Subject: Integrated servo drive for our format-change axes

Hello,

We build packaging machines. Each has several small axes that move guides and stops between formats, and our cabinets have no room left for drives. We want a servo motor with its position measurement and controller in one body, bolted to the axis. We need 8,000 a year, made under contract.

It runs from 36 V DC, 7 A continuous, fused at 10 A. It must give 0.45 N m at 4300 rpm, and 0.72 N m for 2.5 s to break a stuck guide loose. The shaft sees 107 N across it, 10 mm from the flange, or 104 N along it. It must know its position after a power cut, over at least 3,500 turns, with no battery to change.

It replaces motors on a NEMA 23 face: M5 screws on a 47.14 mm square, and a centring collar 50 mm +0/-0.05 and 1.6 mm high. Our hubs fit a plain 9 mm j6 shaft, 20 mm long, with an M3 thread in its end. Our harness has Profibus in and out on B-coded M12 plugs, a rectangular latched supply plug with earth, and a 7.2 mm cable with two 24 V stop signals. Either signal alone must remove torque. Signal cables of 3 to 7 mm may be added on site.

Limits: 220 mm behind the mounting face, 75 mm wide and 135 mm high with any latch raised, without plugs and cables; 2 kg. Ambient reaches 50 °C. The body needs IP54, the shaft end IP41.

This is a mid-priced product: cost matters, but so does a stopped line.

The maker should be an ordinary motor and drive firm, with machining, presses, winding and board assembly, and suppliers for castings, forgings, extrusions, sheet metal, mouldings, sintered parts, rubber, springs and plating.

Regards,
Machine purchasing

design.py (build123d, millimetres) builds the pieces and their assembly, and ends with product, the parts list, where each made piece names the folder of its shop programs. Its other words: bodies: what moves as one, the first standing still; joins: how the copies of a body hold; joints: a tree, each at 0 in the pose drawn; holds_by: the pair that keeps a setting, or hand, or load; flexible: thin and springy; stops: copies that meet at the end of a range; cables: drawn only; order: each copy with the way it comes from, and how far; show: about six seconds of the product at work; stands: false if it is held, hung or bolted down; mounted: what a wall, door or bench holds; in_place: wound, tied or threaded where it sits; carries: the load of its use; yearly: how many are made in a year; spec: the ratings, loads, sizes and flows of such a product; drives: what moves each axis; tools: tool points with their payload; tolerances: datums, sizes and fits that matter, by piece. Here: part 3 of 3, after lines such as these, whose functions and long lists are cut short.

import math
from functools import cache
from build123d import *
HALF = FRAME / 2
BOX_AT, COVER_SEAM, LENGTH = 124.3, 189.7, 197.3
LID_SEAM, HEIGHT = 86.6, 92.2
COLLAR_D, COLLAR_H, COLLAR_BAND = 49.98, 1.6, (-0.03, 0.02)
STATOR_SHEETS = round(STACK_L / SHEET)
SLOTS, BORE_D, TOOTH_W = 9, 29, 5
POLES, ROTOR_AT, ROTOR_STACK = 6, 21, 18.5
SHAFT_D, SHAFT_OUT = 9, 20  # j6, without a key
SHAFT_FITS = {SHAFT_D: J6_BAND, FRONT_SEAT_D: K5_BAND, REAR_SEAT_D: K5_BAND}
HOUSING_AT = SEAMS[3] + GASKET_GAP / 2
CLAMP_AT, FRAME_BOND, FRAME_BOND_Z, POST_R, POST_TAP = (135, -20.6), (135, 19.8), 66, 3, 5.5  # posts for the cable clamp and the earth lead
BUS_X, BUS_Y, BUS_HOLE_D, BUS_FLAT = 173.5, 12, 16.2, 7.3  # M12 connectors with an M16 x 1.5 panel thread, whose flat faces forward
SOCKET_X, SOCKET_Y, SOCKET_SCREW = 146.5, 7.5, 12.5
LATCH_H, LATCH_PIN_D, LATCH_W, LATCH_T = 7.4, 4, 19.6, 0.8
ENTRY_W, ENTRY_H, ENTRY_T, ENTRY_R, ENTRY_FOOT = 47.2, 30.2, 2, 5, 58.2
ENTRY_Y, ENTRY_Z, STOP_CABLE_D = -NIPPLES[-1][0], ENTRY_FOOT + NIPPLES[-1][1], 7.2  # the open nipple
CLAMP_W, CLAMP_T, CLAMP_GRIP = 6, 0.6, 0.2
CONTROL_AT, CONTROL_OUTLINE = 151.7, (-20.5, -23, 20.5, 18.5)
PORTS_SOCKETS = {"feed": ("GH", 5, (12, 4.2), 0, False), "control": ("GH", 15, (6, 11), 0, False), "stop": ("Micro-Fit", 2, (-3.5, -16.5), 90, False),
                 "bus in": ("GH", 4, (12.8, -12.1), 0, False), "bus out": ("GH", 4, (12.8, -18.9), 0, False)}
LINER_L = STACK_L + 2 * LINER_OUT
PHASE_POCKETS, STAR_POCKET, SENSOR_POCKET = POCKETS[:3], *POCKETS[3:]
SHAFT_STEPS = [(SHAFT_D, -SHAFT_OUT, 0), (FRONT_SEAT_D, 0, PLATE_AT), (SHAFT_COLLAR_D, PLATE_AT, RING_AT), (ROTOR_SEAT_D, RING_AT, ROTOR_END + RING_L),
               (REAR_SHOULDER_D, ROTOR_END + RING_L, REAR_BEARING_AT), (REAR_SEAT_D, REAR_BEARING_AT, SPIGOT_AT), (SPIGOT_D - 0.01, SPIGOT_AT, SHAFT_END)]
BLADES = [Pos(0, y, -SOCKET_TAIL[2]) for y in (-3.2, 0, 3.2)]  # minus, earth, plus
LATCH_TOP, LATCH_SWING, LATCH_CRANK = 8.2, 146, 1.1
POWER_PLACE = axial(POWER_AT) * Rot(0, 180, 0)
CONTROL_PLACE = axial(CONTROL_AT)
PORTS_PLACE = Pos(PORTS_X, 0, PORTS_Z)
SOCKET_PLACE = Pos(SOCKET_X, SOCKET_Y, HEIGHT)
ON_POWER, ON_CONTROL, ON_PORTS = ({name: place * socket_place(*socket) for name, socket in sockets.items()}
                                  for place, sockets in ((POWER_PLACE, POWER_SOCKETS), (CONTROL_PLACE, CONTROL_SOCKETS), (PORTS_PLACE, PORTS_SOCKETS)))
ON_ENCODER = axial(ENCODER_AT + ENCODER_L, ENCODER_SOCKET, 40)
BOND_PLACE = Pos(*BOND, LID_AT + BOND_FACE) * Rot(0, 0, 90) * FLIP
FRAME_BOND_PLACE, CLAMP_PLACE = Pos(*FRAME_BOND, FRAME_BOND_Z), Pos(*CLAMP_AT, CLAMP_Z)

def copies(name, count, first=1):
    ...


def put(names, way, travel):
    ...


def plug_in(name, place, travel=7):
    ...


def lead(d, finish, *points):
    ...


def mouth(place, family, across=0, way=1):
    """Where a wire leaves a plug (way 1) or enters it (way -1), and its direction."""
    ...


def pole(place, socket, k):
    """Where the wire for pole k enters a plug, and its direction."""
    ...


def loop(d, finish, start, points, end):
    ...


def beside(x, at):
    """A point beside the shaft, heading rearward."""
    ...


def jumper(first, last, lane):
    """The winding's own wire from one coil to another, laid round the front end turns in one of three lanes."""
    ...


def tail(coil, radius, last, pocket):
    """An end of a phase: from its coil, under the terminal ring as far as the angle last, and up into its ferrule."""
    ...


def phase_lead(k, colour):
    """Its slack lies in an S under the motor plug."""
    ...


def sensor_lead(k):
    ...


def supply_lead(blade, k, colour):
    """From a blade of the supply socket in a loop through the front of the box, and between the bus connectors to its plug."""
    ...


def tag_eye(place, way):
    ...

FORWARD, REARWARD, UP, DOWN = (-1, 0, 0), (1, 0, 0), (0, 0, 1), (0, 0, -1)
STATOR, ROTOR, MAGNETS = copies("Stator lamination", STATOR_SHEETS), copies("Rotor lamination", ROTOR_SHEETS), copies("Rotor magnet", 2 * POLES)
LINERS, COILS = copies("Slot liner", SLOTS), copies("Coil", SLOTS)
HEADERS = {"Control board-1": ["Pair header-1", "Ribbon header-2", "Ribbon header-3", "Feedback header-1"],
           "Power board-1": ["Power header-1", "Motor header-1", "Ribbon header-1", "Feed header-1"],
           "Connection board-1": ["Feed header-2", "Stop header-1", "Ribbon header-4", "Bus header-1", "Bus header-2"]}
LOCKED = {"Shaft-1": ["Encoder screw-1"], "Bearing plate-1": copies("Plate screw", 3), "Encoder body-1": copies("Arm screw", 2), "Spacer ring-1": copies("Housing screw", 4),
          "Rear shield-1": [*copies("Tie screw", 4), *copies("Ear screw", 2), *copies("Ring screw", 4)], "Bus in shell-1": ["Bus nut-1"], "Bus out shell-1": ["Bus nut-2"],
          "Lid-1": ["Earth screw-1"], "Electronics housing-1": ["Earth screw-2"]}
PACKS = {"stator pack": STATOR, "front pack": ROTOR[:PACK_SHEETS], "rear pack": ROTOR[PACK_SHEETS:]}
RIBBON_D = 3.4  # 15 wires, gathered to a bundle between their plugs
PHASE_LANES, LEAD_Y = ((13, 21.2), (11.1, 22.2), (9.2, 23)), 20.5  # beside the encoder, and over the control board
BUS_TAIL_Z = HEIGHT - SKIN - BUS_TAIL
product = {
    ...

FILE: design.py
    "tolerances": {
        "Shaft": {"features": [{"at": [0, 0, (start + end) / 2], "d": d, "size": list(SHAFT_FITS[d])} for d, start, end in SHAFT_STEPS if d in SHAFT_FITS]},
        "Front shield": {"features": [{"at": [0, 0, -COLLAR_H / 2], "d": COLLAR_D, "size": list(COLLAR_BAND)}]},
    },
    "bodies": {
        "frame": ["Front shield-1"],
        "rotor": ["Shaft-1", *ROTOR, *MAGNETS, "Balance ring-1", "Balance ring-2", "Magnet sleeve-1", "Front bearing inner-1", "Rear bearing inner-1", "Circlip-1", "Encoder shaft-1", "Encoder screw-1"],
        "latch": ["Supply latch-1"],
    },
    "joins": [
        *([a, b, "glue"] for pack in PACKS.values() for a, b in zip(pack, pack[1:])),  # self-bonding varnish: the sheets are stacked on pins as they leave the die, and baked to packs
        *([coil, insulator, "tie"] for coil in COILS for insulator in copies("End insulator", 2)),
        *([liner, coil, "glue"] for liner, coil in zip(LINERS, COILS)),  # impregnating resin, here and in the next two lines
        ["End insulator-1", STATOR[0], "glue"], ["End insulator-2", STATOR[-1], "glue"], ["Winding sensor-1", "Coil-3", "glue"], ["Terminal ring-1", "End insulator-2", "glue"],
        *([ferrule, "Terminal ring-1", "glue"] for ferrule in copies("Ferrule", 4)),
        *([dowel, shield, "press"] for dowel, shield in zip(copies("Dowel", 6), ["Front shield-1"] * 2 + ["Rear shield-1"] * 2 + ["Front shield-1"] * 2)),
        *([piece, "Shaft-1", "press"] for piece in (*ROTOR, *copies("Balance ring", 2))),
        *([magnet, f"Balance ring-{1 + k // POLES}", "glue"] for k, magnet in enumerate(MAGNETS)),
        *([magnet, "Magnet sleeve-1", "glue"] for magnet in MAGNETS),
        ["Front bearing inner-1", "Shaft-1", "press"], ["Rear bearing inner-1", "Shaft-1", "press"],
        ["Guard ring-1", "Front shield-1", "press"],
        *([header, board, "solder"] for board, headers in HEADERS.items() for header in headers),
        *([header.replace("header", "plug"), header, "snap"] for headers in HEADERS.values() for header in headers),
        ["Feedback plug-2", "Encoder socket-1", "snap"],
        ["Bus in insert-1", "Bus in shell-1", "press"], ["Bus out insert-1", "Bus out shell-1", "press"],  # as sold
        *([screw, nut, "glue"] for nut, screws in LOCKED.items() for screw in screws),  # thread lock of medium strength
        ["Lead bush-1", "Electronics housing-1", "press"],
        ["Thermal pad-1", "Rear cover-1", "glue"], ["Lid gasket-1", "Lid-1", "glue"], ["Rating label-1", "Electronics housing-1", "glue"],  # all three are self-adhesive
        *([sign, STATOR[STATOR_SHEETS // 2], "glue"] for sign in copies("Heat sign", 2)),  # self-adhesive too
    ],
    "joints": [
        {"name": "shaft", "type": "hinge", "on": "frame", "moves": "rotor", "at": [0, 0, HALF], "axis": [1, 0, 0]},
        {"name": "latch", "type": "hinge", "on": "frame", "moves": "latch", "at": [SOCKET_X, SOCKET_Y, HEIGHT + LATCH_H], "axis": [-1, 0, 0], "range": [0, LATCH_SWING], "holds_by": "hand"},
    ],
    "stops": [{"joint": "latch", "at": 0, "between": ["Supply latch-1", "Lid-1"]}, {"joint": "latch", "at": LATCH_SWING, "between": ["Supply latch-1", "Socket screw-1"]}],
    "drives": [{"joint": "shaft", "by": ["Coil-1", "Rotor magnet-1"], "rated": 0.45, "peak": 0.72, "speed": 4300 * 6, "brake": False}],
    "tools": [{"on": "Shaft-1", "at": [-SHAFT_OUT / 2, 0, HALF], "payload_kg": 10.9}],
    "carries": [{"on": ["Shaft-1"], "newtons": 107}],
    "stands": False,
    "mounted": ["Front shield-1"],
    # Rails: 36 V, 7 A (8.5 A peak) comes from a supply fused at 10 A, through the lid's socket straight to the power board; no motor current passes another board.
    #   10 V, 0.4 A is made on the power board for gate drivers, control board and encoder. The feed lead, fused at 0.75 A, takes 36 V to the connection board,
    #   which makes 24 V, 0.25 A for the signals and, apart from that, 5 V, 0.3 A for the bus port. Each board makes its own 3.3 V, 0.25 A at most.
    #   There is no chopper: the controller blocks the bridge at 50 V, and full-torque stops from over 3300 rpm, or with a load, need the installer's braking module.
    # Earth: the socket's third pole goes to a tag under the lid, and a lead on to the housing; bare stops and screw seats carry it to the flange.
    # Motor: six MOSFETs on the power board, three leads of 0.75 mm2, 6 A when hot (10 A for 2.5 s); 4300 rpm at rated torque needs 33 V.
    # Encoder and winding sensor: inputs of the control board, each with its own lead.
    # Bus: each M12 connector has a pigtail of four cores to its own plug, pole for pole: 1 is 5 V, 2 line A, 3 bus ground, 4 line B. The shells carry the screen.
    # Stop: two 24 V inputs through the front entry, which return by the supply's minus. A runs in the feed lead and cuts the gate drivers' supply;
    #   B runs in the ribbon and blocks their signals. Each lies between two grounds, so that a short stops the drive, and the controller reads back what each has cut.
    #   The machine's cable ends at its nipple, and a clamp on the housing takes its pull. Signal and service ports are empty. There is no brake and no fan.
    # Every plug passes the windows on its lead. The loops let the rear cover stand 45 mm behind the housing, and the lid stand upright behind the box, while they are plugged.
    "cables": [
        *(jumper(k + 1, k + 4, k % 3) for k in range(SLOTS - 3)),  # three coils in series a phase, in star
        tail(1, 21.6, 43, PHASE_POCKETS[0]), tail(3, 23, 66, PHASE_POCKETS[1]), tail(2, 21.8, 72, PHASE_POCKETS[2]),
        *(tail(coil, radius, 400, STAR_POCKET) for coil, radius in ((7, 17.2), (8, 18.3), (9, 19.4))),
        *(phase_lead(k, colour) for k, colour in enumerate(("brown plastic", "blue plastic", "black plastic"))), sensor_lead(0), sensor_lead(1),
        loop(3, "grey plastic", [mouth(ON_ENCODER, "GH"), *(beside(x, (-8.5, LEAD_Y - 0.3)) for x in (HOUSING_AT - 1, CONTROL_AT + 4))], [(164, -9, 46), (167.5, -10, 38.5)], mouth(ON_CONTROL["encoder"], "GH", way=-1)),
        supply_lead(BLADES[0], 2, "black plastic"), supply_lead(BLADES[2], 1, "red plastic"),
        loop(1.9, "#8fb536 plastic", [((SOCKET_PLACE * BLADES[1]).position, DOWN)], [(149, 9.5, 80), (153, 13.5, 78.5)], tag_eye(BOND_PLACE, REARWARD)),
        loop(1.5, "#8fb536 plastic", [tag_eye(BOND_PLACE, REARWARD)], [(163, 17.5, 79.5), (165.5, 20.5, 81), (160, 22.3, 81), (147, 21.5, 79.5), (136, 19, 81), (131, 14.5, 83), (130.5, 8, 83), (130, 7, 73), (132, 14, 72), (137, 18.5, 72.5)], tag_eye(FRAME_BOND_PLACE, REARWARD)),
        loop(RIBBON_D, "grey plastic", [mouth(ON_CONTROL["power"], "GH")], [(169, -1, 34), (176, -5, 26.5), (180, -15, 26.5), (178, -21, 34), (172.5, -20.5, 42.5), (169.5, -15, 48), (172.5, -9.5, 49.3)], mouth(ON_POWER["control"], "GH", way=-1)),
        loop(RIBBON_D, "grey plastic", [mouth(ON_CONTROL["ports"], "GH")], [(167.5, -1, 47), (171, 0, 54), (174, 7, 57.6), (178, 15, 60), (179, 18.5, 68), (174.5, 17.5, 75.5), (166.5, 13.5, 77.5)], mouth(ON_PORTS["control"], "GH", way=-1)),
        loop(1, "grey plastic", [mouth(ON_POWER["feed"], "GH")], [(182, 10, 74), (177, 8, 75), (171.5, 5.5, 75.3)], mouth(ON_PORTS["feed"], "GH", way=-1)),
        loop(2, "violet plastic", [((BUS_X - 2, BUS_Y - 2.5, BUS_TAIL_Z), DOWN)], [(170.5, 4, 77.7), (172, -4, 76), (176, -8, 69), (177, -9, 61), (177, -14, 56), (177, -19, 61), (177, -18, 70), (173.5, -14.5, 76)],
             mouth(ON_PORTS["bus in"], "GH", way=-1)),
        loop(2, "violet plastic", [((BUS_X + 3, 1.5 - BUS_Y, BUS_TAIL_Z), DOWN)], [(180, -9, 72), (180.5, -8.5, 61), (180.5, -14, 55), (180.5, -20, 61), (180, -21, 71), (174, -20.5, 77.5)],
             mouth(ON_PORTS["bus out"], "GH", way=-1)),
        lead(STOP_CABLE_D, "#c9a878 plastic", ((BOX_AT - ENTRY_T - 3.3, ENTRY_Y, ENTRY_Z), REARWARD), ((CLAMP_AT[0] + CLAMP_W / 2 + 1, ENTRY_Y, ENTRY_Z), REARWARD)),
        *(loop(1.5, colour, [((x, ENTRY_Y + dy, ENTRY_Z), REARWARD) for x in (BOX_AT - ENTRY_T - 3.5, CLAMP_AT[0] + CLAMP_W / 2 + 1)], [(144, -14.5 + dy, 81), (148.5, -16.5 + 1.5 * dy, 86.5)],
               pole(ON_PORTS["stop"], PORTS_SOCKETS["stop"], k)) for k, dy, colour in ((1, -0.8, "brown plastic"), (2, 0.8, "orange plastic"))),
    ],
    "order": [
        *({"group": name, "steps": [{"put": pack[:1]}, *(put(sheet, REARWARD, 3) for sheet in pack[1:])]} for name, pack in PACKS.items()),
        {"group": "stator", "steps": [
            {"put": ["@stator pack"]}, put(LINERS, REARWARD, LINER_L + 2), put("End insulator-1", FORWARD, 5), put("End insulator-2", REARWARD, 5),
            {"put": COILS, "in_place": "wound"}, put("Winding sensor-1", REARWARD, 5), put("Terminal ring-1", REARWARD, 6), put(copies("Ferrule", 4), REARWARD, 7)]},
        {"group": "rotor", "steps": [
            {"put": ["Shaft-1"]}, put("Balance ring-1", REARWARD, 75), put("@front pack", REARWARD, 70), put(MAGNETS[:POLES], REARWARD, 70),
            put("@rear pack", REARWARD, 55), put(MAGNETS[POLES:], REARWARD, 55), put("Balance ring-2", REARWARD, 35), put("Magnet sleeve-1", REARWARD, 72),
            put(["Rear bearing inner-1", "Rear bearing outer-1"], REARWARD, 25)]},
        {"group": "rear end", "steps": [{"put": ["Rear shield-1"]}, put(copies("Dowel", 2, 3), FORWARD, 6), put("Shim-1", FORWARD, 17), put("Wave washer-1", FORWARD, 16)]},

        {"group": "encoder", "steps": [{"put": ["Encoder body-1", "Encoder shaft-1", "Encoder socket-1"]}, put("Torque arm-1", FORWARD, 5), put(copies("Arm screw", 2), FORWARD, 6)]},
        *({"group": board[:-2].lower(), "steps": [{"put": [board]}, put(headers, Plane(place).z_dir, 5)]} for (board, headers), place in zip(HEADERS.items(), (CONTROL_PLACE, POWER_PLACE, PORTS_PLACE))),
        {"group": "power stage", "steps": [
            {"put": ["Rear cover-1"]}, put("Cover gasket-1", FORWARD, 5), put("Thermal pad-1", FORWARD, 5), put("@power board", FORWARD, 5), put(copies("Board screw", 4, 5), FORWARD, 8),
            put(["Motor plug-1", "Ribbon plug-1"], FORWARD, 9)]},
        *({"group": f"bus {way}", "steps": [{"put": [f"Bus {way} shell-1", f"Bus {way} insert-1"]}, put(f"Bus ring-{k}", UP, 22)]} for k, way in enumerate(("in", "out"), 1)),
        {"group": "lid", "steps": [
            {"put": ["Lid-1"]}, put("Lid gasket-1", DOWN, 6), put("@bus in", DOWN, 28), put("@bus out", DOWN, 28), put(copies("Bus nut", 2), UP, 20),
            put(["Supply socket-1", "Supply seal-1", *copies("Supply blade", 3)], UP, 10), put(copies("Socket screw", 2), UP, 10), put("Earth tag-1", DOWN, 5), put("Earth screw-1", DOWN, 12),
            put("Supply latch-1", UP, 14), put("Bus cap-1", UP, 10)]},
        {"put": ["Front shield-1"]}, put([*copies("Dowel", 2), *copies("Dowel", 2, 5)], REARWARD, 15),
        put(["Front bearing inner-1", "Front bearing outer-1"], REARWARD, 18), put("Bearing plate-1", REARWARD, 14), put(copies("Plate screw", 3), FORWARD, 17),
        put("@rotor", REARWARD, 45), put("Circlip-1", FORWARD, 25), put("Guard ring-1", FORWARD, 25),  # a sleeve through the shaft's hole backs the inner ring while the rotor is pressed in
        put("@stator", REARWARD, 80), put("@rear end", REARWARD, 35), put(copies("Tie screw", 4), FORWARD, 66),
        put("@encoder", REARWARD, 15), put("Encoder screw-1", REARWARD, 40), put(copies("Ear screw", 2), REARWARD, 48), plug_in("Feedback plug-2", ON_ENCODER),
        put("Frame gasket-1", REARWARD, 55), put("Front tube-1", REARWARD, 55), put("Frame gasket-2", REARWARD, 32), put("Spacer ring-1", REARWARD, 35),
        put(copies("Ring screw", 4), REARWARD, 65),
        put("Frame gasket-3", REARWARD, 22), put("Rear tube-1", REARWARD, 22), put("Frame gasket-4", REARWARD, 3),
        {"group": "housing", "steps": [{"put": ["Electronics housing-1"]}, put("Lead bush-1", REARWARD, 48)]},
        put("@housing", REARWARD, 25), put(copies("Housing screw", 4), REARWARD, 90),
        put("@control board", REARWARD, 42), put(copies("Board screw", 4), REARWARD, 45),
        put(["Pair plug-1", "Ribbon plug-2", "Ribbon plug-3", "Feedback plug-1"], REARWARD, 38),
        put("@power stage", REARWARD, 45), put(copies("Cover screw", 4), REARWARD, 14),
        put("@connection board", UP, 25), put(copies("Deck screw", 4), UP, 28), put(["Ribbon plug-4", *copies("Feed plug", 2)], UP, 25),
        put("Front entry-1", UP, 30), put("Side entry-1", UP, 30), put("Cable clamp-1", UP, 16), put("Clamp screw-1", UP, 20), put("Stop plug-1", UP, 20),
        put("Earth tag-2", UP, 22), put("Earth screw-2", UP, 26), put(["Power plug-1", *copies("Bus plug", 2)], UP, 25),
        put("@lid", UP, 12), put(copies("Lid screw", 4), UP, 14), put("Rating label-1", (0, -1, 0), 5),
        put("Heat sign-1", (0, -1, 0), 5), put("Heat sign-2", (0, 1, 0), 5),
    ],
    "show": [{"move": {"latch": 110}, "seconds": 1}, {"move": {"shaft": 720}, "seconds": 1.5}, {"move": {"shaft": 540}, "seconds": 0.7},
             {"move": {"shaft": 2160}, "seconds": 2, "steady": True}, {"move": {"latch": 0}, "seconds": 1}],
    # The body is sealed to IP54; the shaft's hole, which the guard ring narrows to a gap of 0.25 mm, is meant for IP41
    "spec": {"size": [LENGTH + SHAFT_OUT, None, None], "grams": 1700, "volts": 36, "watts": 250, "ip": 41, "mates": [["Front shield-1", "NEMA 23"]],
             "loads": [{"on": "Shaft-1", "newtons": 104, "way": [1, 0, 0]}, {"joint": "shaft", "newton_metres": 0.72}]},
}
